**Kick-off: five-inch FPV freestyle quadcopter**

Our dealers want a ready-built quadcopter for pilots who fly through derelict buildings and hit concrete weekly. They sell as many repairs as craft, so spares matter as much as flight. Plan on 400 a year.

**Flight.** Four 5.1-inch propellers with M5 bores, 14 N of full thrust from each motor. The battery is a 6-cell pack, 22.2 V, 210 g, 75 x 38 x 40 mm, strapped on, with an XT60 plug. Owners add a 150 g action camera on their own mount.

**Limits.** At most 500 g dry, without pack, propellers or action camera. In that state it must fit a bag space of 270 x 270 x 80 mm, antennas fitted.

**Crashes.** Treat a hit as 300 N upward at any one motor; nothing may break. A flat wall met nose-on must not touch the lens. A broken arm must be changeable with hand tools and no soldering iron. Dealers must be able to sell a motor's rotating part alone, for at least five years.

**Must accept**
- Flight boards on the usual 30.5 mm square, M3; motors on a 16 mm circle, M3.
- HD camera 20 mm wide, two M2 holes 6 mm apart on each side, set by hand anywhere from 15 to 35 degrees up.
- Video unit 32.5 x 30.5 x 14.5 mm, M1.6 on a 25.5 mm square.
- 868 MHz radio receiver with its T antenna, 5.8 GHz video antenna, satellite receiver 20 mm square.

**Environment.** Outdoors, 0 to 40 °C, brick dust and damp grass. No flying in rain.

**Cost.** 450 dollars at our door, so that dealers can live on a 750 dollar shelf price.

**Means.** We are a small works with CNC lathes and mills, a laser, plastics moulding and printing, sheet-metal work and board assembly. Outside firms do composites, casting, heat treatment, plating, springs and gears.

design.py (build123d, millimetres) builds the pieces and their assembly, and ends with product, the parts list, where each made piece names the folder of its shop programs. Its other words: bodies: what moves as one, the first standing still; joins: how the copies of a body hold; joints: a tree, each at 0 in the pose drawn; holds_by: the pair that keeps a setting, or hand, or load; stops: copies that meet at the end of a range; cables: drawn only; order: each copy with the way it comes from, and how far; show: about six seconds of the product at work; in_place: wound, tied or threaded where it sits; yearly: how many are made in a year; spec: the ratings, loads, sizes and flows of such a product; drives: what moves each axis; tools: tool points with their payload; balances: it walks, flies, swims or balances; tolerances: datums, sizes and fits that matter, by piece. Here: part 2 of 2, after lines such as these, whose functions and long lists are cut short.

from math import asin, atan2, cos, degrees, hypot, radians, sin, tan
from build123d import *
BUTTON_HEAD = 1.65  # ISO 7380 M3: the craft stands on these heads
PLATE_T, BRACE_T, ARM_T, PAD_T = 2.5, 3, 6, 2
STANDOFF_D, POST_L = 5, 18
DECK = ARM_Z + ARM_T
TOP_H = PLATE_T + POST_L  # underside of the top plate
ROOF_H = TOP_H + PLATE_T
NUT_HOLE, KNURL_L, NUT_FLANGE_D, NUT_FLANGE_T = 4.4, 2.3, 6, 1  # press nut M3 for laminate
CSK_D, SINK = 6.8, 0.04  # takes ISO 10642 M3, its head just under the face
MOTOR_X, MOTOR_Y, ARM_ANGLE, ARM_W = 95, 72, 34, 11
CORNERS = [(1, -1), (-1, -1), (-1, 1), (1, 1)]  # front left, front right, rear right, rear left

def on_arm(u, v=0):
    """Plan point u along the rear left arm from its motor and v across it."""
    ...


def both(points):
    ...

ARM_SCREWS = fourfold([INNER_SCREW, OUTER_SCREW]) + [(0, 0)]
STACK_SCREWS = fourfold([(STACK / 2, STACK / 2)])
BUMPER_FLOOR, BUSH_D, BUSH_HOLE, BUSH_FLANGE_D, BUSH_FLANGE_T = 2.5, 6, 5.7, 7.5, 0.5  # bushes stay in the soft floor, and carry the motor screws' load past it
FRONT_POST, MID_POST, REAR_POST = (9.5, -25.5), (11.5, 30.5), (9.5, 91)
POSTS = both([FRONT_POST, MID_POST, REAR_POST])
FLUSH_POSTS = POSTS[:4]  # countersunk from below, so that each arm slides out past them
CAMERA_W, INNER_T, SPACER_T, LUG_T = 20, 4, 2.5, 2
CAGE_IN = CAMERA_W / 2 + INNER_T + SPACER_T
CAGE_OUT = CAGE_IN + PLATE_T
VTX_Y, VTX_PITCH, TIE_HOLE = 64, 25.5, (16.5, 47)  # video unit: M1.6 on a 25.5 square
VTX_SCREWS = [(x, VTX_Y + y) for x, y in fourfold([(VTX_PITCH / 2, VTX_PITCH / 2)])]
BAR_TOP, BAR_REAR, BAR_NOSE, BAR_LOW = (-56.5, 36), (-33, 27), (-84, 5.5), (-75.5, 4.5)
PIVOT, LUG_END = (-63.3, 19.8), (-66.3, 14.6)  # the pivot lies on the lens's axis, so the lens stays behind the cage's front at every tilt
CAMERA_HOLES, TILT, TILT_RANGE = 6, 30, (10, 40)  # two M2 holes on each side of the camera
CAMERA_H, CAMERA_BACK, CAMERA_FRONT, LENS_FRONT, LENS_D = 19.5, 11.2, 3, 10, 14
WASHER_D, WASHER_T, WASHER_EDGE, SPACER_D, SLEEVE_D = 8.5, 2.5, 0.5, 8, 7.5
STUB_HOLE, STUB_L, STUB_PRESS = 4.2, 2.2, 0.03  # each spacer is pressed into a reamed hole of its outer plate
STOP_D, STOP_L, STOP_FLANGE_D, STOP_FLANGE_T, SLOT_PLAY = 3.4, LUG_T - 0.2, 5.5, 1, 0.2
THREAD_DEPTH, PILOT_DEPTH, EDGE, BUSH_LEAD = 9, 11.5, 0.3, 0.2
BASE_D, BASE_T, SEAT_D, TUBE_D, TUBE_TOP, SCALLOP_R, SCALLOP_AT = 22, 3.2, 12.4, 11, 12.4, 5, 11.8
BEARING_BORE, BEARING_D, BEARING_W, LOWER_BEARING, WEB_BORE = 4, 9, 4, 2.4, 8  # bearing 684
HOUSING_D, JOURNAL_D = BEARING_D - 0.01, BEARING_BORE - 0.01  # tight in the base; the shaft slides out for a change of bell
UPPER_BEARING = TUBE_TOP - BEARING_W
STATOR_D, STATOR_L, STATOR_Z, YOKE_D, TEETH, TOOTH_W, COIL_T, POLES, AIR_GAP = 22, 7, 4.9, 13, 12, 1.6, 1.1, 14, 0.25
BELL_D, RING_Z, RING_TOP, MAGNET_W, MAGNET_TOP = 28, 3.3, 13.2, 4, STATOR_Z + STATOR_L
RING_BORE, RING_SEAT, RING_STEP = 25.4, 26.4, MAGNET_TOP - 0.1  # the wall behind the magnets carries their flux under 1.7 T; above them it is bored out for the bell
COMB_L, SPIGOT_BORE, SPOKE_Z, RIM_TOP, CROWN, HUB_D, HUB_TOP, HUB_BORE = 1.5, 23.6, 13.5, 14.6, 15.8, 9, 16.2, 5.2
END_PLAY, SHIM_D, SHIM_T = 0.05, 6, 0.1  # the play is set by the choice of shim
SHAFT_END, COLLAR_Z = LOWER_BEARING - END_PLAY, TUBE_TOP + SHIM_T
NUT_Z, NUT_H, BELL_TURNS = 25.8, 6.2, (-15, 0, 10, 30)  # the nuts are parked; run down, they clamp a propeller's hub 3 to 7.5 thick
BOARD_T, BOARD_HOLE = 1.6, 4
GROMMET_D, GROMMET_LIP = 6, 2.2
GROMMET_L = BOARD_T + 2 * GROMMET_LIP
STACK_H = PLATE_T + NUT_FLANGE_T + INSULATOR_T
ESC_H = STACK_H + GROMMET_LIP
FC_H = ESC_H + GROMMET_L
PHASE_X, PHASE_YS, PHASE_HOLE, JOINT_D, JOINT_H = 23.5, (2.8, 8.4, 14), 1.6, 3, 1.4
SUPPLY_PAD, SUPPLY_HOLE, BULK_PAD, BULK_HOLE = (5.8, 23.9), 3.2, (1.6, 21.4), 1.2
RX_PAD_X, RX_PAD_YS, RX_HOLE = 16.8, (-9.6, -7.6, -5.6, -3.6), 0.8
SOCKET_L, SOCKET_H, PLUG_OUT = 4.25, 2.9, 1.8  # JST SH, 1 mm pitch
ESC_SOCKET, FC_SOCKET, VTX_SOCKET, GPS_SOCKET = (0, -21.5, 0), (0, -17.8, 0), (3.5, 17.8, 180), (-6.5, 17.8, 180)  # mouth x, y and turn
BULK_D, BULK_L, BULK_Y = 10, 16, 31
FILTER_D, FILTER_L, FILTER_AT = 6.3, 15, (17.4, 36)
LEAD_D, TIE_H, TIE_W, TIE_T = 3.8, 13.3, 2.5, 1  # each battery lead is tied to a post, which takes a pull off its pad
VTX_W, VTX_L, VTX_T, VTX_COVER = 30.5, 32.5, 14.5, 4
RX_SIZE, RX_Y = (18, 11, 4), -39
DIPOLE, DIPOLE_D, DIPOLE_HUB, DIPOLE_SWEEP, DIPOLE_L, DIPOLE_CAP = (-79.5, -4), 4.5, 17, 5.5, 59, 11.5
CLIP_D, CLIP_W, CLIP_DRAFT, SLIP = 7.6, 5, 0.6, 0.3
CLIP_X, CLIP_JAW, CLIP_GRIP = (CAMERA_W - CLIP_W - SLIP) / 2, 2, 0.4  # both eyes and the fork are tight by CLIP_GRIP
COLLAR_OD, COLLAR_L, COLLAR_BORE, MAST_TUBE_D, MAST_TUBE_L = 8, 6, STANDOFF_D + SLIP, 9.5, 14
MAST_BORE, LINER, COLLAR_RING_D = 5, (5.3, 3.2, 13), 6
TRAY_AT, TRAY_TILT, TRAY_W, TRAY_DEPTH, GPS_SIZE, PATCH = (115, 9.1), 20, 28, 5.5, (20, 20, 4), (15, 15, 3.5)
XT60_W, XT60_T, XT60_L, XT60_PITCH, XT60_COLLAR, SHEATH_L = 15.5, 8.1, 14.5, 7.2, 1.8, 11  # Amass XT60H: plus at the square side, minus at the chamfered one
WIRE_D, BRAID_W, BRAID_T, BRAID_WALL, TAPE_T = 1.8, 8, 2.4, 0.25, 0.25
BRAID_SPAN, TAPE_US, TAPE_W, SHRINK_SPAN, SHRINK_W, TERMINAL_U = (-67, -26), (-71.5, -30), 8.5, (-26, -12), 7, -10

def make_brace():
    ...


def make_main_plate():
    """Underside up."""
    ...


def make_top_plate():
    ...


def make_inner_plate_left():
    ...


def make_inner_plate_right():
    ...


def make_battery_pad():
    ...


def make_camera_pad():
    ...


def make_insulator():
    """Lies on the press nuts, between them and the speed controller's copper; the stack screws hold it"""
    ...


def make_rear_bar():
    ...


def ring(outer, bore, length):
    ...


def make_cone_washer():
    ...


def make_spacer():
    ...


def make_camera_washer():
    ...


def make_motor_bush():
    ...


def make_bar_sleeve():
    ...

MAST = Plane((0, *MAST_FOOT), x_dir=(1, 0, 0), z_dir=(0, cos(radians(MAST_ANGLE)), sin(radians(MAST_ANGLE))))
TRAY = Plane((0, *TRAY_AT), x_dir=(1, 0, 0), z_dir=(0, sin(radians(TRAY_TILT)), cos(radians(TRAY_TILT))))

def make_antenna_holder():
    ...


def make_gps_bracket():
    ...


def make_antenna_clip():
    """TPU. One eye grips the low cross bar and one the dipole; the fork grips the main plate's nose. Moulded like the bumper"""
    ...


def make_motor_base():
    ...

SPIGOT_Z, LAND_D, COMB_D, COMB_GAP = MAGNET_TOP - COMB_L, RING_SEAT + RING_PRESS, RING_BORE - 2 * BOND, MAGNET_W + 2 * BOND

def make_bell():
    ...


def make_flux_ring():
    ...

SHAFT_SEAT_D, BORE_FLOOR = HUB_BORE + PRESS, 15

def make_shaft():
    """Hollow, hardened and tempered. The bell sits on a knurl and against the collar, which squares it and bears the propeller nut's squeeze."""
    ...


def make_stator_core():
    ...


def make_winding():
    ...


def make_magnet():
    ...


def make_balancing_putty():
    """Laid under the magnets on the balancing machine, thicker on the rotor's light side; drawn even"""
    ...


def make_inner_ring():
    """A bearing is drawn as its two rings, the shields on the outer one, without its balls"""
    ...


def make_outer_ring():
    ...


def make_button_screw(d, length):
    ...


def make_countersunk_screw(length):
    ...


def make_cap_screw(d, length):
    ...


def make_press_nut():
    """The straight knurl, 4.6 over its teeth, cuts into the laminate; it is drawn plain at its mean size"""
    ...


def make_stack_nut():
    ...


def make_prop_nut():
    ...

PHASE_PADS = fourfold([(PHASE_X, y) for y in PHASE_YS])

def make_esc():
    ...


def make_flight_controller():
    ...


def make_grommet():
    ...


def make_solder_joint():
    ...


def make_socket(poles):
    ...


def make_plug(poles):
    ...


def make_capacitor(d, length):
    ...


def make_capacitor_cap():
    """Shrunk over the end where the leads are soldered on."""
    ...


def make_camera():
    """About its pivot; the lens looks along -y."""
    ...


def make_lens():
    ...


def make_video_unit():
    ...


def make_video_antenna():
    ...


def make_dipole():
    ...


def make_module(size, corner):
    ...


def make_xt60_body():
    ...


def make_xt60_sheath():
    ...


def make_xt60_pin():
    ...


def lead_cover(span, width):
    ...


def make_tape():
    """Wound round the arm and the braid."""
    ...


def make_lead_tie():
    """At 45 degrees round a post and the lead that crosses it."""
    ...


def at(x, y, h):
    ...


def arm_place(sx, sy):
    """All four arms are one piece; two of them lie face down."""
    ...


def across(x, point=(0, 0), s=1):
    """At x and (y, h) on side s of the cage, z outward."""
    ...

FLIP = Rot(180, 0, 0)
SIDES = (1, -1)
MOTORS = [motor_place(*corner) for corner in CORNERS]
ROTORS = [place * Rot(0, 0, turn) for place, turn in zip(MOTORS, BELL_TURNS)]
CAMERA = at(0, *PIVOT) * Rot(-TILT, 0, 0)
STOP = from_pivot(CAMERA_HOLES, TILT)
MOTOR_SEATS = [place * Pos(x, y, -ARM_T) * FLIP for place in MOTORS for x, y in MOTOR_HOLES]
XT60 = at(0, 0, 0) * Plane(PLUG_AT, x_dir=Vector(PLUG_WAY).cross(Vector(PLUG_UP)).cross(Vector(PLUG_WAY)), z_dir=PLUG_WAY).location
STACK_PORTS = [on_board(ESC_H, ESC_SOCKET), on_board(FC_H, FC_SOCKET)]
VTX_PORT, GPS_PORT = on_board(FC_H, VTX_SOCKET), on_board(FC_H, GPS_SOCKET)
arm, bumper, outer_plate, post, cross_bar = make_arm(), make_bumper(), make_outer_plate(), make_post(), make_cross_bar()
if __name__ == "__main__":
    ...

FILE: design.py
    cone_washer, spacer, camera_washer, bar_sleeve, antenna_clip = make_cone_washer(), make_spacer(), make_camera_washer(), make_bar_sleeve(), make_antenna_clip()
    motor_base, bell, flux_ring, shaft = make_motor_base(), make_bell(), make_flux_ring(), make_shaft()
    stator_core, winding, magnet, inner_ring, outer_ring = make_stator_core(), make_winding(), make_magnet(), make_inner_ring(), make_outer_ring()
    m3x8, m3x12, m3x20, end_screw = *(make_button_screw(3, length) for length in (8, 12, 20)), make_button_screw(2.5, 5)
    motor_bush, shim, collar_ring = make_motor_bush(), ring(SHIM_D, BEARING_BORE, SHIM_T), ring(COLLAR_RING_D, STANDOFF_D, POST_L - 2 * COLLAR_L)
    lead_tie, putty = make_lead_tie(), make_balancing_putty()
    csk8, csk12, csk16, m2x6, m16x5 = make_countersunk_screw(8), make_countersunk_screw(12), make_countersunk_screw(16), make_cap_screw(2, 6), make_cap_screw(1.6, 5)
    press_nut, stack_nut, prop_nut, end_washer, grommet = make_press_nut(), make_stack_nut(), make_prop_nut(), ring(6, 2.7, 0.5), make_grommet()
    braid, shrink, tape = lead_cover(BRAID_SPAN, BRAID_W), lead_cover(SHRINK_SPAN, SHRINK_W), make_tape()
    stack_socket, stack_plug, xt60_pin, solder_joint = make_socket(8), make_plug(8), make_xt60_pin(), make_solder_joint()
    washer_seats = [across(x, bar, s) for x, bar in ((CAGE_OUT, BAR_TOP), (CAGE_OUT, BAR_LOW), (CAGE_OUT, BAR_REAR), (CAGE_IN - SPACER_T, BAR_NOSE)) for s in SIDES]
    assembly = Compound(children=[
        at(0, 0, PLATE_T) * Rot(0, 180, 0) * make_main_plate(),  # Main plate-1
        *[arm_place(*corner) * arm for corner in CORNERS],  # Arm
        Pos(0, 0, BUTTON_HEAD) * make_brace(),  # X brace-1
        *[at(x, y, PLATE_T) * press_nut for x, y in ARM_SCREWS + STACK_SCREWS],  # Press nut
        *[Pos(x, y, BUTTON_HEAD) * FLIP * m3x12 for x, y in ARM_SCREWS],  # Arm screw, thread lock
        *[at(x, y, PLATE_T) * post for x, y in POSTS],  # Post
        *[at(x, y, SINK) * FLIP * csk8 for x, y in FLUSH_POSTS],  # Flush screw, thread lock
        *[at(x, y, 0) * FLIP * m3x8 for x, y in both([REAR_POST])],  # Plate screw, thread lock
        at(0, 0, TOP_H) * make_top_plate(),  # Top plate-1
        *[at(x, y, ROOF_H) * m3x8 for x, y in both([MID_POST, REAR_POST])],  # Plate screw, thread lock
        *[at(x, y, ROOF_H - SINK) * csk8 for x, y in both([FRONT_POST])],  # Flush screw, thread lock
        at(0, 0, ROOF_H) * make_battery_pad(),  # Battery pad-1
        at(0, 0, ROOF_H) * make_camera_pad(),  # Camera pad-1
        *[across(x) * outer_plate for x in (CAGE_IN, -CAGE_OUT)],  # Outer cage plate
        across(CAMERA_W / 2) * make_inner_plate_left(),  # Inner cage plate left-1
        across(CAMERA_W / 2, s=-1) * make_inner_plate_right(),  # Inner cage plate right-1
        *[across(-CAMERA_W / 2, bar) * cross_bar for bar in (BAR_TOP, BAR_NOSE, BAR_LOW)],  # Cross bar
        across(-CAGE_IN, BAR_REAR) * make_rear_bar(),  # Rear bar-1
        *[across(-CAMERA_W / 2, bar) * bar_sleeve for bar in (BAR_TOP, BAR_NOSE)],  # Bar sleeve
        *[across(CAGE_IN + STUB_L, bar, s) * FLIP * spacer for bar in (BAR_TOP, BAR_LOW) for s in SIDES],  # Spacer
        *[seat * cone_washer for seat in washer_seats],  # Cone washer
        *[seat * Pos(0, 0, WASHER_T - SINK) * csk16 for seat in washer_seats[:4]],  # Long cage screw, thread lock
        *[seat * Pos(0, 0, WASHER_T - SINK) * csk12 for seat in washer_seats[4:]],  # Short cage screw, thread lock
        CAMERA * make_camera(),  # Camera-1
        CAMERA * Pos(0, 1 - LENS_FRONT, 0) * Rot(90, 0, 0) * make_lens(),  # Camera lens-1
        *[across(CAMERA_W / 2 + LUG_T - STOP_L, STOP, s) * camera_washer for s in SIDES],  # Camera washer
        *[across(CAMERA_W / 2 + grip, hole, s) * m2x6 for hole, grip in ((PIVOT, LUG_T), (STOP, LUG_T + STOP_FLANGE_T)) for s in SIDES],  # Camera screw, thread lock
        *[place * Pos(0, 0, -ARM_T - BUMPER_FLOOR) * bumper for place in MOTORS],  # Bumper
        *[place * motor_base for place in MOTORS],  # Motor base
        *[seat * motor_bush for seat in MOTOR_SEATS],  # Motor screw bush
        *[seat * Pos(0, 0, BUMPER_FLOOR + BUSH_FLANGE_T) * m3x12 for seat in MOTOR_SEATS],  # Motor screw, thread lock
        *[place * stator_core for place in MOTORS],  # Stator core
        *[place * winding for place in MOTORS],  # Stator winding
        *[place * Pos(0, 0, z) * outer_ring for place in MOTORS for z in (LOWER_BEARING, UPPER_BEARING)],  # Bearing outer ring
        *[place * Pos(0, 0, z) * inner_ring for place in MOTORS for z in (LOWER_BEARING, UPPER_BEARING)],  # Bearing inner ring
        *[place * shaft for place in ROTORS],  # Rotor shaft
        *[place * Pos(0, 0, TUBE_TOP) * shim for place in ROTORS],  # Shim
        *[place * bell for place in ROTORS],  # Rotor bell
        *[place * flux_ring for place in ROTORS],  # Rotor flux ring
        *[place * Rot(0, 0, k * 360 / POLES) * magnet for place in ROTORS for k in range(POLES)],  # Magnet
        *[place * putty for place in ROTORS],  # Balancing putty
        *[place * Pos(0, 0, SHAFT_END) * FLIP * end_washer for place in ROTORS],  # End washer
        *[place * Pos(0, 0, SHAFT_END - 0.5) * FLIP * end_screw for place in ROTORS],  # End screw, thread lock
        *[place * Pos(0, 0, NUT_Z) * prop_nut for place in ROTORS],  # Shaft lock nut
        *[place * braid for place in MOTORS],  # Braided sleeve
        *[place * shrink for place in MOTORS],  # Shrink sleeve
        *[place * Pos(u, 0, 0) * tape for place in MOTORS for u in TAPE_US],  # Tape
        *[at(x, y, 0) * FLIP * m3x20 for x, y in STACK_SCREWS],  # Stack screw, thread lock
        at(0, 0, PLATE_T + NUT_FLANGE_T) * make_insulator(),  # Stack insulator-1
        *[at(x, y, h - GROMMET_LIP) * grommet for h in (ESC_H, FC_H) for x, y in STACK_SCREWS],  # Grommet
        *[at(x, y, STACK_H + 2 * GROMMET_L) * stack_nut for x, y in STACK_SCREWS],  # Stack lock nut
        at(0, 0, ESC_H) * make_esc(),  # Speed controller-1
        *[at(x, y, ESC_H + BOARD_T) * solder_joint for x, y in PHASE_PADS],  # Motor pad solder
        at(0, 0, FC_H) * make_flight_controller(),  # Flight controller-1
        *[port * stack_socket for port in STACK_PORTS],  # Stack socket
        *[port * stack_plug for port in STACK_PORTS],  # Stack plug
        VTX_PORT * make_socket(6),  # Video socket-1
        VTX_PORT * make_plug(6),  # Video plug-1
        GPS_PORT * make_socket(4),  # GPS socket-1
        GPS_PORT * make_plug(4),  # GPS plug-1
        at(0, BULK_Y, PLATE_T + BULK_D / 2) * Rot(-90, 0, 0) * make_capacitor(BULK_D, BULK_L),  # Bulk capacitor-1
        at(*FILTER_AT, PLATE_T + FILTER_L) * FLIP * make_capacitor(FILTER_D, FILTER_L),  # Filter capacitor-1
        at(*FILTER_AT, PLATE_T + FILTER_L) * make_capacitor_cap(),  # Capacitor cap-1
        XT60 * make_xt60_body(),  # Battery plug-1
        XT60 * make_xt60_sheath(),  # Battery plug sheath-1
        *[XT60 * Pos(s * XT60_PITCH / 2, 0, 0) * xt60_pin for s in SIDES],  # Battery plug pin
        *[at(s * MID_POST[0], MID_POST[1], TIE_H) * Rot(135, 90 - 90 * s, 0) * lead_tie for s in SIDES],  # Lead tie
        at(0, VTX_Y, PLATE_T) * make_video_unit(),  # Video unit-1
        *[at(x, y, 0) * FLIP * m16x5 for x, y in VTX_SCREWS],  # Video unit screw, thread lock
        at(0, 0, 0) * make_antenna_holder(),  # Antenna holder-1
        at(0, 0, 0) * MAST.location * ring(*LINER),  # Mast liner-1
        at(0, 0, 0) * MAST.location * make_video_antenna(),  # Video antenna-1
        at(0, 0, 0) * make_gps_bracket(),  # GPS bracket-1
        *[at(x, y, PLATE_T + COLLAR_L) * collar_ring for x, y in both([REAR_POST])],  # Collar ring
        at(0, 0, 0) * TRAY.location * Pos(0, 0, -TRAY_DEPTH) * make_module(GPS_SIZE, 1),  # GPS receiver-1
        at(0, 0, 0) * TRAY.location * Pos(0, 0, GPS_SIZE[2] - TRAY_DEPTH) * make_module(PATCH, 1.5),  # GPS patch antenna-1
        at(0, RX_Y, PLATE_T) * make_module(RX_SIZE, 1),  # Radio receiver-1
        *[across(s * CLIP_X - CLIP_W / 2) * antenna_clip for s in SIDES],  # Antenna clip
        at(0, *DIPOLE) * make_dipole(),  # T antenna-1
    ])


# ---- Wiring
def cable(d, finish, points, start=None, end=None, first="frame"):
    """Through points (x, y, h), heading at each from the one before to the one after."""
    points = [Vector(p) + Vector(0, 0, DECK) for p in points]
    legs = [(b - a).normalized() for a, b in zip(points, points[1:])]
    ways = [Vector(start or legs[0]), *(a + b for a, b in zip(legs, legs[1:])), Vector(end or legs[-1])]
    bodies = [first] + ["frame"] * len(legs)
    return {"d": d, "finish": finish, "through": [[body, list(p), list(w.normalized())] for body, p, w in zip(bodies, points, ways)]}


def spot(place, *point):
    return (place * Pos(*point)).position - Vector(0, 0, DECK)


ESC_TOP, FC_TOP = ESC_H + BOARD_T, FC_H + BOARD_T
BLACK, RED, YELLOW, WHITE = "black rubber", "#c0281e rubber", "#e8cf1a rubber", "#e8e8e8 rubber"


def motor_lead(sx, sy, k):
    """From pad k, past the grommet, over the press nut and through the sleeves to the winding."""
    v, low = (1 - k) * (WIRE_D + 0.15), BRAID_T / 2
    beside = [[(20, 9, 9.9), (19.8, 15.5, 10.8), (21.6, 22.5, 9.8)], [(21.3, 14.5, 10), (22.9, 21, 9)], [(24.1, 19.3, 8.9)]][k]
    points = [(PHASE_X - 0.6, PHASE_YS[k] + 1, ESC_TOP + WIRE_D / 2), *beside, (*on_arm(-80.5, v), 6.7), (*on_arm(TAPE_US[0], v), low), (*on_arm(BRAID_SPAN[0], v), low),
              (*on_arm(SHRINK_SPAN[1], v), low), (*on_arm(TERMINAL_U, v), low)]
    lead = cable(WIRE_D, BLACK, [(sx * x, sy * y, h) for x, y, h in points])
    lead["through"][-4][2] = lead["through"][-3][2]
    return lead


def battery_lead(s, way):
    """From its pad past the post that it is tied to: s = 1 is plus, and ends at the plug's square side.
    It hangs unplugged; in flight it is bent up to the pack, clear of the propellers."""
    tied = (s * (MID_POST[0] - (STANDOFF_D + LEAD_D) / 2), MID_POST[1], TIE_H)
    points = [(s * SUPPLY_PAD[0], SUPPLY_PAD[1], ESC_TOP + LEAD_D / 2), tied, *way, spot(XT60, s * XT60_PITCH / 2, 0, -2), spot(XT60, s * XT60_PITCH / 2, 0, 4)]
    lead = cable(LEAD_D, BLACK, points, start=(0.25 * s, 1, 0.7))
    lead["through"][1][2] = list(Vector(0, 1, 0.3).normalized())
    return lead


def capacitor_lead(s, colour):
    """Stranded, through a plated hole and in a slack arch, so the board moves freely on its grommets."""
    x, y = s * BULK_PAD[0], BULK_PAD[1]
    return cable(1.5, colour, [(x, y, ESC_TOP), (x, y + 3, ESC_TOP + 4), (s * 2, BULK_Y - 3.5, 9.3), (s * 2.5, BULK_Y, PLATE_T + BULK_D / 2)], (0, 0, 1), (0, 1, 0))


def harness(k, colour):
    x, y = k - 3.5, ESC_SOCKET[1] - PLUG_OUT
    low, high = ESC_TOP + SOCKET_H / 2, FC_TOP + SOCKET_H / 2
    return cable(0.8, colour, [(x, y, low), (x, y - 3, (low + high) / 2), (x, FC_SOCKET[1] - PLUG_OUT, high)], (0, -1, 0), (0, 1, 0))


def video_wire(k, colour):
    x, h = VTX_SOCKET[0] + k - 2.5, FC_TOP + SOCKET_H / 2
    return cable(0.8, colour, [(x, VTX_SOCKET[1] + PLUG_OUT, h), (x - 2.2, 28, 16.5), (x - 0.5, 40, 17.5), (x + 2.5, VTX_Y - VTX_L / 2, 15.3)], (0, 1, 0), (0, 1, -0.3))


def receiver_wire(k, colour):
    """From its pad on the flight controller, round the board's left edge and forward between the boards."""
    y, h = RX_PAD_YS[k], FC_H - 0.7
    points = [(RX_PAD_X, y, FC_TOP), (RX_PAD_X + 3, y, FC_TOP + 2.9), (RX_PAD_X + 5.8, y, FC_TOP + 0.3), (RX_PAD_X + 3, y, h), (14.5, y - 0.5, h),
              (11 - 1.1 * k, -14, h), (9.2 - 1.1 * k, -19.5, h), (5.5, -25.5, h - 1.2 * k), (5 - 1.1 * k, RX_Y + RX_SIZE[1] / 2, PLATE_T + 2)]
    return cable(0.9, colour, points, (0, 0, 1))


# Rails
#   Pack, 6 cells, 22.2 V (25.2 V full): XT60 and two 12 AWG leads to the speed controller; 28 A in a hover, 64 A in a climb, 160 A for 5 s.
#     Four bridges of 1.2 milliohm switches, in the propellers' air, feed the windings through three 20 AWG leads each, 40 A at peak.
#     Rotor position comes from the back EMF: no encoder, no brake. This path has no fuse; the flight controller reads its current at the shunts and eases the throttle.
#   10 V, 0.15 A and 3.3 V, 0.1 A on the speed controller: gate drivers and processors.
#   Pack voltage, 0.5 A, behind a 2 A fuse, through the 8-pole harness to the flight controller, with four throttle lines, current and telemetry.
#   10 V, 0.8 A from the flight controller: video unit (6-pole harness), which feeds the camera through its coax.
#   5 V, 0.3 A from the flight controller: radio receiver (four wires) and GPS receiver (4-pole lead). 3.3 V: processor, gyro, flash.
#   Stop: the arm switch on the radio, or loss of signal, stops all four motors; pulling the XT60 isolates the craft. The pilot is warned at 21 V.
# The pack's straps come with it. They pass under the top plate over the flight controller and over the video unit, where all leads stay 2 or more below the plate.
CABLES = [
    *[motor_lead(sx, sy, k) for sx, sy in CORNERS for k in range(3)],
    battery_lead(1, [(9.8, 39, 14.2), (19, 43.5, 14), (35, 40.5, 15.2), (47, 33, 17)]),
    battery_lead(-1, [(-2, 38, 14.7), (4.3, 41.3, 13.5), (11.5, 43, 9.7), (25, 43.2, 9.5), (43, 34.5, 11)]),
    capacitor_lead(1, RED), capacitor_lead(-1, BLACK),
    *[harness(k, colour) for k, colour in enumerate([RED, BLACK, "#2e8b3d rubber", YELLOW, WHITE, WHITE, WHITE, WHITE])],
    *[video_wire(k, colour) for k, colour in enumerate([YELLOW, BLACK, "#8a8a8a rubber", WHITE, BLACK, RED])],
    *[receiver_wire(k, colour) for k, colour in enumerate([BLACK, YELLOW, YELLOW, BLACK])],
    *[cable(0.8, BLACK, [(FILTER_AT[0] + s * 1.2, FILTER_AT[1], PLATE_T + FILTER_L), (FILTER_AT[0] + s * 1.2, FILTER_AT[1] + 2.2, 19.8), (14 + s * 1.2, 43, 18.7),
                         (11 + s * 1.2, VTX_Y - VTX_L / 2, 15.3)], (0, 0, 1)) for s in SIDES],
    cable(2, BLACK, [spot(CAMERA, -6, CAMERA_BACK, 6), (-6, -42, 16), (-4, -30, 17.5), (-2, -18, 17.9), (-2, -10, 17.4), (-2, 0, 17.2), (-2, 18, 17.2),
                     (-2.8, 28, 17.4), (-3, 40, 17.8), (-4, VTX_Y - VTX_L / 2, 15)],
          (0, cos(radians(TILT)), -sin(radians(TILT))), first="camera"),
    cable(1.2, BLACK, [spot(at(0, 0, 0) * MAST.location, 0, 0, 0), spot(at(0, 0, 0) * MAST.location, 0, 0, -6), (0, VTX_Y + VTX_L / 2, 10)], end=(0, -1, 0)),
    cable(1.8, BLACK, [(GPS_SOCKET[0], GPS_SOCKET[1] + PLUG_OUT, FC_TOP + SOCKET_H / 2), (-10, 23.2, 14.3), (-15.5, 25, 11.5), (-16.9, 32, 7.5), (-16.6, 46, 6), (-16.6, 70, 6),
                       (-16.3, 80, 6), (-11, 84, 6.8), (-3, 86.5, 8), (0, 93, 8.8), (0, 98, 9.3), spot(at(0, 0, 0) * TRAY.location, 0, -GPS_SIZE[1] / 2, -3)], (0, 1, 0)),
    cable(1.2, BLACK, [(0, DIPOLE[0] + 6, DIPOLE[1]), (0, -60, -3), (0, -51, 1.2), (0, RX_Y - RX_SIZE[1] / 2, PLATE_T + 2)], (0, 1, 0), (0, 1, 0)),
]


# ---- Product
def copies(name, *numbers):
    """Copies 1 to n, or m to n."""
    first, last = numbers if len(numbers) == 2 else (1, *numbers)
    return [f"{name}-{k}" for k in range(first, last + 1)]


def put(names, way, travel=40):
    return {"put": names if isinstance(names, list) else [names], "from": list(way), "travel": travel}


ABOVE, BELOW, LEFT, RIGHT, AHEAD = (0, 0, 1), (0, 0, -1), (1, 0, 0), (-1, 0, 0), (0, -1, 0)
ROTOR_NAMES = ["front left rotor", "front right rotor", "rear right rotor", "rear left rotor"]
FOUR = (1, 2, 3, 4)


def magnets(n):
    return copies("Magnet", POLES * (n - 1) + 1, POLES * n)


def bushes(n):
    return copies("Motor screw bush", 4 * n - 3, 4 * n)


def motor_steps(n):
    """Once its bonds have cured, the rotor is balanced to G6.3 at 30,000 rpm, 0.03 g mm, with putty."""
    lower, upper = ([f"Bearing outer ring-{k}", f"Bearing inner ring-{k}"] for k in (2 * n - 1, 2 * n))
    rotor = [{"put": [f"Rotor shaft-{n}"]}, put(f"Rotor bell-{n}", ABOVE), put(f"Rotor flux ring-{n}", BELOW), put(magnets(n), BELOW, 15),
             {"put": [f"Balancing putty-{n}"], "in_place": "poured"}, put(f"Shim-{n}", BELOW)]
    return [{"group": f"rotor {n}", "steps": rotor},
            {"group": f"motor {n}", "steps": [{"put": [f"Motor base-{n}"]}, put(lower, BELOW), put(upper, ABOVE), put([f"Stator core-{n}", f"Stator winding-{n}"], ABOVE),
                                              put(f"@rotor {n}", ABOVE), put(f"End washer-{n}", BELOW), put(f"End screw, thread lock-{n}", BELOW)]},
            {"group": f"bumper {n}", "steps": [{"put": [f"Bumper-{n}"]}, put(bushes(n), BELOW)]},
            put(f"@bumper {n}", BELOW), put(f"@motor {n}", ABOVE), put(copies("Motor screw, thread lock", 4 * n - 3, 4 * n), BELOW)]


def from_side(way, name, *numbers):
    """Cage pieces come in pairs: the odd copy is on the left, the next one on the right."""
    return put([f"{name}-{k + (way == RIGHT)}" for k in numbers], way, 18)


def cage_screw(way, kind, screw, washer):
    """The cone washer is slipped on its screw first, and rides in on it."""
    screw, washer = f"{kind} cage screw, thread lock-{screw + (way == RIGHT)}", washer + (way == RIGHT)
    return [{"group": f"cage screw {washer}", "steps": [{"put": [f"Cone washer-{washer}"]}, put(screw, way, 18)]}, put(f"@cage screw {washer}", way, 18)]


def clip_step(k, s):
    """Along the dipole's leg and on to its hub."""
    hub, sweep = DIPOLE_HUB - CLIP_X, radians(DIPOLE_SWEEP)
    leg = DIPOLE_L + CLIP_W
    return {"put": [f"Antenna clip-{k}"], "path": [[s * hub, 0, 0], [s * leg * cos(sweep), -leg * sin(sweep), 0]]}


BLACK_ALU = {"material": "aluminium 6061-T6", "finish": "#232428 aluminium"}
ORANGE_ALU = {"material": "aluminium 6061-T6", "finish": "#e87a22 aluminium"}
ORANGE, DARK_STEEL = "#f38d1e plastic", "blackened steel"
STATOR = "wound stator 2207, 12 slots, brushless motor 1950 rpm/V 25 V 40 A"
CAMERA_UNIT, PLUG_UNIT, GPS_UNIT = "HD FPV camera, 20 mm, with coax", "XT60H battery plug 60 A", "GPS receiver 5 V 0.2 W with patch antenna"


def thread(d, pitch, start, end, male=False):
    return {"male": male, "d": d, "pitch": pitch, "from": list(start), "to": list(end)}


def tapped_ends(length):
    depth = min(THREAD_DEPTH + 1, length / 2) if length < 2 * PILOT_DEPTH else THREAD_DEPTH
    return [thread(3, 0.5, (0, 0, 0), (0, 0, depth)), thread(3, 0.5, (0, 0, length), (0, 0, length - depth))]


def carbon(name, thickness, grams):
    return {"bought": f"{name}, cut to drawing from {thickness} mm 3K T700 carbon-fibre/epoxy laminate", "material": "carbon-fibre laminate",
            "finish": "#26272b plastic", "grams": grams}


def connector(name, poles, grams):
    unit = {"bought": f"JST SH connector, {poles} poles, 1 A", "finish": "#efe9d8 plastic", "material": "PA6", "grams": grams}
    return {f"{name} socket": unit, f"{name} plug": unit}


product = {
    "name": "Bando Killer HD FPV freestyle quadcopter",
    "yearly": 400,
    "pieces": {
        "Main plate": carbon("main plate", PLATE_T, 21.4),
        "Arm": carbon("arm", ARM_T, 15.8),
        "X brace": carbon("X brace", BRACE_T, 10.2),
        "Top plate": carbon("top plate", PLATE_T, 12.5),
        "Outer cage plate": carbon("outer cage plate", PLATE_T, 3.4),
        "Inner cage plate left": carbon("left inner cage plate", INNER_T, 2.4),
        "Inner cage plate right": carbon("right inner cage plate", INNER_T, 2.4),
        "Battery pad": {"folder": "battery_pad", "material": "rubber EPDM", "finish": "#383a40 rubber"},
        "Camera pad": {"folder": "camera_pad", "material": "rubber EPDM", "finish": "#383a40 rubber"},
        "Stack insulator": {"folder": "insulator", "material": "PET", "finish": "black plastic"},
        "Post": {"folder": "post", **BLACK_ALU, "threads": tapped_ends(POST_L)},
        "Cross bar": {"folder": "cross_bar", **BLACK_ALU, "threads": tapped_ends(CAMERA_W)},
        "Rear bar": {"folder": "rear_bar", **BLACK_ALU, "threads": tapped_ends(2 * CAGE_IN)},
        "Spacer": {"folder": "spacer", **BLACK_ALU},
        "Motor screw bush": {"folder": "motor_bush", **BLACK_ALU},
        "Cone washer": {"folder": "cone_washer", **ORANGE_ALU},
        "Camera washer": {"folder": "camera_washer", **ORANGE_ALU},
        "Bar sleeve": {"folder": "bar_sleeve", "material": "TPU", "finish": "#f7a21b plastic"},
        "Bumper": {"folder": "bumper", "material": "TPU", "finish": ORANGE},
        "Antenna holder": {"folder": "antenna_holder", "material": "PA12", "finish": ORANGE},
        "GPS bracket": {"folder": "gps_bracket", "material": "PA12", "finish": ORANGE},
        "Antenna clip": {"folder": "antenna_clip", "material": "TPU", "finish": ORANGE},
        "Motor base": {"folder": "motor_base", "material": "aluminium 7075-T6", "finish": "#2b2c30 aluminium"},
        "Rotor bell": {"folder": "bell", "material": "aluminium 7075-T6", "finish": "#33353a aluminium"},
        "Rotor flux ring": {"folder": "flux_ring", "material": "structural steel S355", "finish": "#404247 paint"},
        "Rotor shaft": {"folder": "shaft", "material": "stainless steel 420", "finish": "stainless steel"},
        "Speed controller": {"folder": "esc", "material": "FR4", "finish": "black plastic"},
        "Flight controller": {"folder": "flight_controller", "material": "FR4", "finish": "black plastic"},
        "Stator core": {"bought": STATOR, "material": "electrical steel M270-35A", "finish": "#1d2a24 paint", "grams": 7.8},
        "Stator winding": {"bought": STATOR, "material": "copper", "finish": "#9a4a26 copper", "grams": 5.2},
        "Magnet": {"bought": "arc magnet NdFeB N52SH 7 x 4 x 1.4", "finish": "nickel", "grams": 0.3},
        "Balancing putty": {"bought": "two-part epoxy resin, balancing putty", "material": "resin", "finish": "#2f5fa8 plastic", "grams": 0.05},
        "Bearing outer ring": {"bought": "BEARING 684"},
        "Bearing inner ring": {"bought": "BEARING 684"},
        "Shim": {"bought": "brass shim ring 4 x 6 x 0.1", "material": "brass", "finish": "brass", "grams": 0.01},
        "End washer": {"bought": "ISO7089 M2.5"},

        "End screw, thread lock": {"bought": "ISO7380 M2.5x5"},
        "Shaft lock nut": {"bought": "self-locking nyloc flange nut M5, low pattern, 8 across flats", "material": "steel", "finish": "nickel", "grams": 1.6,
                           "threads": [thread(5, 0.8, (0, 0, 0), (0, 0, NUT_H))]},
        "Press nut": {"bought": "knurled press nut M3 for laminate, hole 4.4, flange 6 x 1", "material": "steel", "finish": DARK_STEEL, "grams": 0.3,
                      "threads": [thread(3, 0.5, (0, 0, -KNURL_L), (0, 0, NUT_FLANGE_T))]},
        "Arm screw, thread lock": {"bought": "ISO7380 M3x12", "finish": DARK_STEEL},
        "Motor screw, thread lock": {"bought": "ISO7380 M3x12", "finish": DARK_STEEL},
        "Plate screw, thread lock": {"bought": "ISO7380 M3x8", "finish": DARK_STEEL},
        "Flush screw, thread lock": {"bought": "ISO10642 M3x8", "finish": DARK_STEEL},
        "Long cage screw, thread lock": {"bought": "ISO10642 M3x16", "finish": "#6c6e72 steel"},
        "Short cage screw, thread lock": {"bought": "ISO10642 M3x12", "finish": "#6c6e72 steel"},
        "Camera screw, thread lock": {"bought": "ISO4762 M2x6", "finish": DARK_STEEL},
        "Video unit screw, thread lock": {"bought": "ISO4762 M1.6x5", "finish": DARK_STEEL},
        "Stack screw, thread lock": {"bought": "ISO7380 M3x20", "finish": DARK_STEEL},
        "Stack lock nut": {"bought": "ISO10511 M3", "finish": DARK_STEEL},
        "Grommet": {"bought": "silicone stack grommet M3, for a 4 mm hole", "material": "silicone", "finish": YELLOW, "grams": 0.1},
        "Collar ring": {"bought": "silicone tube 4.5 x 5.5, cut 7 long and squeezed to 6", "material": "silicone", "finish": BLACK, "grams": 0.06},
        "Mast liner": {"bought": "silicone tube 3 x 5, cut 13 long", "material": "silicone", "finish": "#f38d1e rubber", "grams": 0.2},
        "Lead tie": {"bought": "cable tie 100 x 2.5, black", "material": "PA6", "finish": "black plastic", "grams": 0.15},
        "Braided sleeve": {"bought": "PET braided cable sleeve 6 mm", "material": "fabric", "finish": "#77797d fabric", "grams": 0.3},
        "Shrink sleeve": {"bought": "heat-shrink sleeve 6 mm", "material": "rubber", "finish": BLACK, "grams": 0.1},
        "Tape": {"bought": "cloth harness tape 9 mm", "material": "fabric", "finish": "#202124 fabric", "grams": 0.1},
        **connector("Stack", 8, 0.15), **connector("Video", 6, 0.12), **connector("GPS", 4, 0.1),
        "Motor pad solder": {"bought": "lead-free solder wire", "material": "tin", "finish": "chrome", "grams": 0.05},
        "Bulk capacitor": {"bought": "low-ESR electrolytic capacitor 680 uF 35 V, 10 x 16", "finish": "#2a2a30 plastic", "grams": 2.1},
        "Filter capacitor": {"bought": "low-ESR electrolytic capacitor 220 uF 25 V, 6.3 x 15", "finish": "#6b3a2a plastic", "grams": 0.8},
        "Capacitor cap": {"bought": "adhesive-lined heat-shrink sleeve 8 mm", "material": "rubber", "finish": BLACK, "grams": 0.05},
        "Battery plug": {"bought": PLUG_UNIT, "material": "PA6", "finish": "#f6b91d plastic", "grams": 1.3},
        "Battery plug sheath": {"bought": PLUG_UNIT, "material": "PA6", "finish": "#606266 plastic", "grams": 0.7},
        "Battery plug pin": {"bought": PLUG_UNIT, "material": "brass", "finish": "gold", "grams": 1.2},
        "Camera": {"bought": CAMERA_UNIT, "finish": "#2f3033 plastic", "grams": 7.8,
                   "threads": [thread(2, 0.4, (s * CAMERA_W / 2, 0, z), (s * (CAMERA_W / 2 - 5), 0, z)) for s in SIDES for z in (0, CAMERA_HOLES)]},
        "Camera lens": {"bought": CAMERA_UNIT, "material": "glass", "finish": "#0b0b10 plastic", "grams": 0.5},
        "Video unit": {"bought": "HD video transmitter 7.4 to 26.4 V, 8 W, metal case", "material": "aluminium", "finish": "#6f7176 aluminium", "grams": 28,
                       "threads": [thread(1.6, 0.35, (x, y - VTX_Y, 0), (x, y - VTX_Y, 4)) for x, y in VTX_SCREWS]},
        "Video antenna": {"bought": "video antenna 5.8 GHz with coax", "finish": "#2f3033 plastic", "grams": 3},
        "GPS receiver": {"bought": GPS_UNIT, "finish": "#b9b4a6 steel", "grams": 2.5},
        "GPS patch antenna": {"bought": GPS_UNIT, "finish": "#e6d3b3 plastic", "grams": 3},
        "Radio receiver": {"bought": "868 MHz radio receiver 5 V 0.3 W, sleeved", "finish": "black plastic", "grams": 1.2},
        "T antenna": {"bought": "868 MHz T antenna with coax", "finish": "#26272b plastic", "grams": 3.4},
    },
    "bodies": {
        "frame": ["Main plate-1"],
        "camera": ["Camera-1", "Camera lens-1", *copies("Camera washer", 2), *copies("Camera screw, thread lock", 4)],
        **{name: [*(f"{piece}-{n}" for piece in ("Rotor shaft", "Rotor bell", "Rotor flux ring", "Balancing putty", "Shim", "End washer", "End screw, thread lock", "Shaft lock nut")),
                  *magnets(n), *copies("Bearing inner ring", 2 * n - 1, 2 * n)] for n, name in zip(FOUR, ROTOR_NAMES)},
    },
    "joins": [
        *[[nut, "Main plate-1", "press"] for nut in copies("Press nut", 13)],
        *[[plate, side_plate, "press"] for plate in ("Main plate-1", "Top plate-1") for side_plate in copies("Outer cage plate", 2)],
        *[[f"Spacer-{k + pair}", f"Outer cage plate-{k}", "press"] for k in (1, 2) for pair in (0, 2)],
        *[[part, f"Bumper-{n}", "press"] for n in FOUR for part in (f"Arm-{n}", *bushes(n))],
        *[[clip, part, "press"] for clip in copies("Antenna clip", 2) for part in ("Cross bar-3", "T antenna-1")],
        *[["Mast liner-1", part, "press"] for part in ("Antenna holder-1", "Video antenna-1")],
        *[[f"Bearing outer ring-{k}", f"Motor base-{n}", "press"] for n in FOUR for k in (2 * n - 1, 2 * n)],
        *[[f"Rotor bell-{n}", f"{piece}-{n}", "press"] for n in FOUR for piece in ("Rotor shaft", "Rotor flux ring")],
        *[[f"Stator core-{n}", f"Motor base-{n}", "glue"] for n in FOUR],
        *[[part, f"Rotor flux ring-{n}", "glue"] for n in FOUR for part in (f"Rotor bell-{n}", f"Balancing putty-{n}", *magnets(n))],
        *[[magnet, f"Rotor bell-{n}", "glue"] for n in FOUR for magnet in magnets(n)],
        *[[part, "Speed controller-1", "solder"] for part in ("Stack socket-1", *copies("Motor pad solder", 12))],
        *[[socket, "Flight controller-1", "solder"] for socket in ("Stack socket-2", "Video socket-1", "GPS socket-1")],
        *[[f"Lead tie-{k}", f"Post-{k + 2}", "tie"] for k in (1, 2)],
        # Pads and tape are self-adhesive, and the two receivers sit on foam tape, which isn't drawn
        ["Battery pad-1", "Top plate-1", "glue"], ["Camera pad-1", "Top plate-1", "glue"],
        *[[f"Tape-{k}", f"{piece}-{n}", "glue"] for n in FOUR for k in (2 * n - 1, 2 * n) for piece in ("Arm", "Braided sleeve")],
        *[[f"Tape-{2 * n}", f"Shrink sleeve-{n}", "glue"] for n in FOUR],
        ["Capacitor cap-1", "Filter capacitor-1", "glue"], ["Radio receiver-1", "Main plate-1", "glue"], ["GPS receiver-1", "GPS bracket-1", "glue"],
        # Bedded in silicone
        *[[part, "Main plate-1", "glue"] for part in ("Bulk capacitor-1", "Filter capacitor-1")],
    ],
    "joints": [
        *[{"name": name, "type": "hinge", "on": "frame", "moves": name, "at": [sx * MOTOR_X, sy * MOTOR_Y, DECK + STATOR_Z], "axis": [0, 0, 1]}
          for name, (sx, sy) in zip(ROTOR_NAMES, CORNERS)],
        {"name": "camera tilt", "type": "hinge", "on": "frame", "moves": "camera", "at": [0, PIVOT[0], DECK + PIVOT[1]], "axis": [-1, 0, 0],
         "range": [limit - TILT for limit in TILT_RANGE], "holds_by": ["Camera screw, thread lock-1", "Inner cage plate left-1"]},
    ],
    "stops": [{"joint": "camera tilt", "at": limit - TILT, "between": ["Camera washer-1", "Inner cage plate left-1"]} for limit in TILT_RANGE],
    # 1950 rpm/V is 0.0049 N m/A: 16 A lasting, 40 A at peak, 30,000 rpm under load
    "drives": [{"joint": name, "by": [f"Stator core-{n}", f"Rotor flux ring-{n}"], "rated": 0.08, "peak": 0.2, "speed": 180000, "brake": False}
               for n, name in zip(FOUR, ROTOR_NAMES)],
    # The pack is strapped here; the action camera, on the front pad, is counted with it
    "tools": [{"on": "Battery pad-1", "at": [0, 20, DECK + ROOF_H + PAD_T], "payload_kg": 0.36}],
    "balances": True,
    "cables": CABLES,
    "order": [
        {"put": ["Main plate-1"]}, put(copies("Press nut", 13), ABOVE), put(copies("Stack screw, thread lock", 4), BELOW),
        put(copies("Post", 6), ABOVE), put(copies("Flush screw, thread lock", 4) + copies("Plate screw, thread lock", 2), BELOW),
        *[put(arm, BELOW) for arm in copies("Arm", 4)], put("X brace-1", BELOW), put(copies("Arm screw, thread lock", 9), BELOW),
        *[step for n in FOUR for step in motor_steps(n)], put(copies("Shaft lock nut", 4), ABOVE),
        # Both sleeves are slid over the motor's leads before these are soldered
        *[put(f"Shrink sleeve-{n}", (-sx * cos(radians(ARM_ANGLE)), -sy * sin(radians(ARM_ANGLE)), 0.05), 25) for n, (sx, sy) in zip(FOUR, CORNERS)],
        put(copies("Braided sleeve", 4), ABOVE), {"put": copies("Tape", 8), "in_place": "wound"},
        put("Stack insulator-1", ABOVE),
        # Grommets are squeezed through the boards' holes
        {"group": "speed controller", "steps": [{"put": ["Speed controller-1"]}, put(["Stack socket-1", "Stack plug-1"], ABOVE), put(copies("Grommet", 4), ABOVE)]},
        put("@speed controller", ABOVE), put(copies("Motor pad solder", 12), ABOVE), put(["Bulk capacitor-1", "Filter capacitor-1", "Radio receiver-1"], ABOVE),
        put("Capacitor cap-1", ABOVE), put(["Battery plug-1", "Battery plug sheath-1", *copies("Battery plug pin", 2)], ABOVE), {"put": copies("Lead tie", 2), "in_place": "tied"},
        {"group": "flight controller", "steps": [{"put": ["Flight controller-1"]}, put(["Stack socket-2", "Stack plug-2"], ABOVE), put(["Video socket-1", "Video plug-1"], ABOVE),
                                                 put(["GPS socket-1", "GPS plug-1"], ABOVE), put(copies("Grommet", 5, 8), BELOW)]},
        put("@flight controller", ABOVE), put(copies("Stack lock nut", 4), ABOVE),
        put("Video unit-1", ABOVE), put(copies("Video unit screw, thread lock", 4), BELOW),
        put("GPS bracket-1", ABOVE), put(["GPS receiver-1", "GPS patch antenna-1"], TRAY.z_dir), put(copies("Collar ring", 2), ABOVE),
        put("Antenna holder-1", ABOVE), put("Mast liner-1", MAST.z_dir), put("Video antenna-1", MAST.z_dir),
        put("Top plate-1", ABOVE), put(copies("Plate screw, thread lock", 3, 6) + copies("Flush screw, thread lock", 5, 6), ABOVE), put(["Battery pad-1", "Camera pad-1"], ABOVE),
        {"group": "dipole", "steps": [{"put": ["T antenna-1"]}, *[clip_step(k, s) for k, s in enumerate(SIDES, 1)]]},
        {"group": "cage", "steps": [
            {"put": ["Inner cage plate right-1"]}, put("Cross bar-2", LEFT), *cage_screw(RIGHT, "Short", 3, 7), put(["Cross bar-1", "Cross bar-3"], LEFT),
            put(copies("Bar sleeve", 2), LEFT), put("@dipole", LEFT), put(["Camera-1", "Camera lens-1"], LEFT), put("Inner cage plate left-1", LEFT), *cage_screw(LEFT, "Short", 3, 7),
            *[from_side(way, *pieces) for way in (LEFT, RIGHT) for pieces in (("Camera washer", 1), ("Camera screw, thread lock", 1, 3))]]},
        # The clips' forks hold the inner cage on the nose, and the tabs hold each outer plate, until its screws are in
        put("@cage", AHEAD, 60),
        {"group": "right side", "steps": [{"put": ["Outer cage plate-2"]}, put(["Spacer-2", "Spacer-4", "Rear bar-1"], LEFT), *cage_screw(RIGHT, "Short", 1, 5)]},
        put("@right side", RIGHT, 18), *cage_screw(RIGHT, "Long", 1, 1), *cage_screw(RIGHT, "Long", 3, 3),
        {"group": "left side", "steps": [{"put": ["Outer cage plate-1"]}, put(["Spacer-1", "Spacer-3"], RIGHT)]},
        put("@left side", LEFT, 18), *cage_screw(LEFT, "Long", 1, 1), *cage_screw(LEFT, "Long", 3, 3), *cage_screw(LEFT, "Short", 1, 5),
    ],
    "tolerances": {
        # The posts set the distance between the cage's tabs; the slots are cut to suit each lot of sheet
        "Post": {"datums": [[2, 0, 0]], "features": [{"at": [2, 0, POST_L], "place": 0.03}]},
        "Motor base": {"features": [{"at": [0, 0, z + BEARING_W / 2], "size": "JS6"} for z in (LOWER_BEARING, UPPER_BEARING)]},
        "Rotor shaft": {"datums": [[JOURNAL_D / 2, 0, UPPER_BEARING], [SHIM_D / 2, 0, COLLAR_Z]],
                        "features": [{"at": [JOURNAL_D / 2, 0, UPPER_BEARING], "size": "js5"}, {"at": [SHAFT_SEAT_D / 2, 0, RIM_TOP], "position": 0.03}]},
        "Rotor bell": {"features": [{"at": [LAND_D / 2, 0, (RING_TOP + MAGNET_TOP) / 2], "size": "js6"}]},
        "Rotor flux ring": {"features": [{"at": [RING_SEAT / 2, 0, (RING_TOP + MAGNET_TOP) / 2], "size": "JS6"}]},
    },
    # The pilot sets the camera and arms the craft; one diagonal pair runs clockwise, the other anticlockwise.
    "show": [
        {"move": {"camera tilt": TILT_RANGE[0] - TILT}, "seconds": 0.8},
        {"move": {"camera tilt": TILT_RANGE[1] - TILT}, "seconds": 1},
        {"move": {name: 360 * sx * sy for name, (sx, sy) in zip(ROTOR_NAMES, CORNERS)}, "seconds": 1.2},
        {"move": {"camera tilt": 0, **{name: 2880 * sx * sy for name, (sx, sy) in zip(ROTOR_NAMES, CORNERS)}}, "seconds": 3, "steady": True},
    ],
    "spec": {"grams": 403, "volts": 22.2, "use": "outdoor",
             "loads": [{"on": f"Motor base-{n}", "newtons": 14, "way": [0, 0, 1]} for n in FOUR]},
}
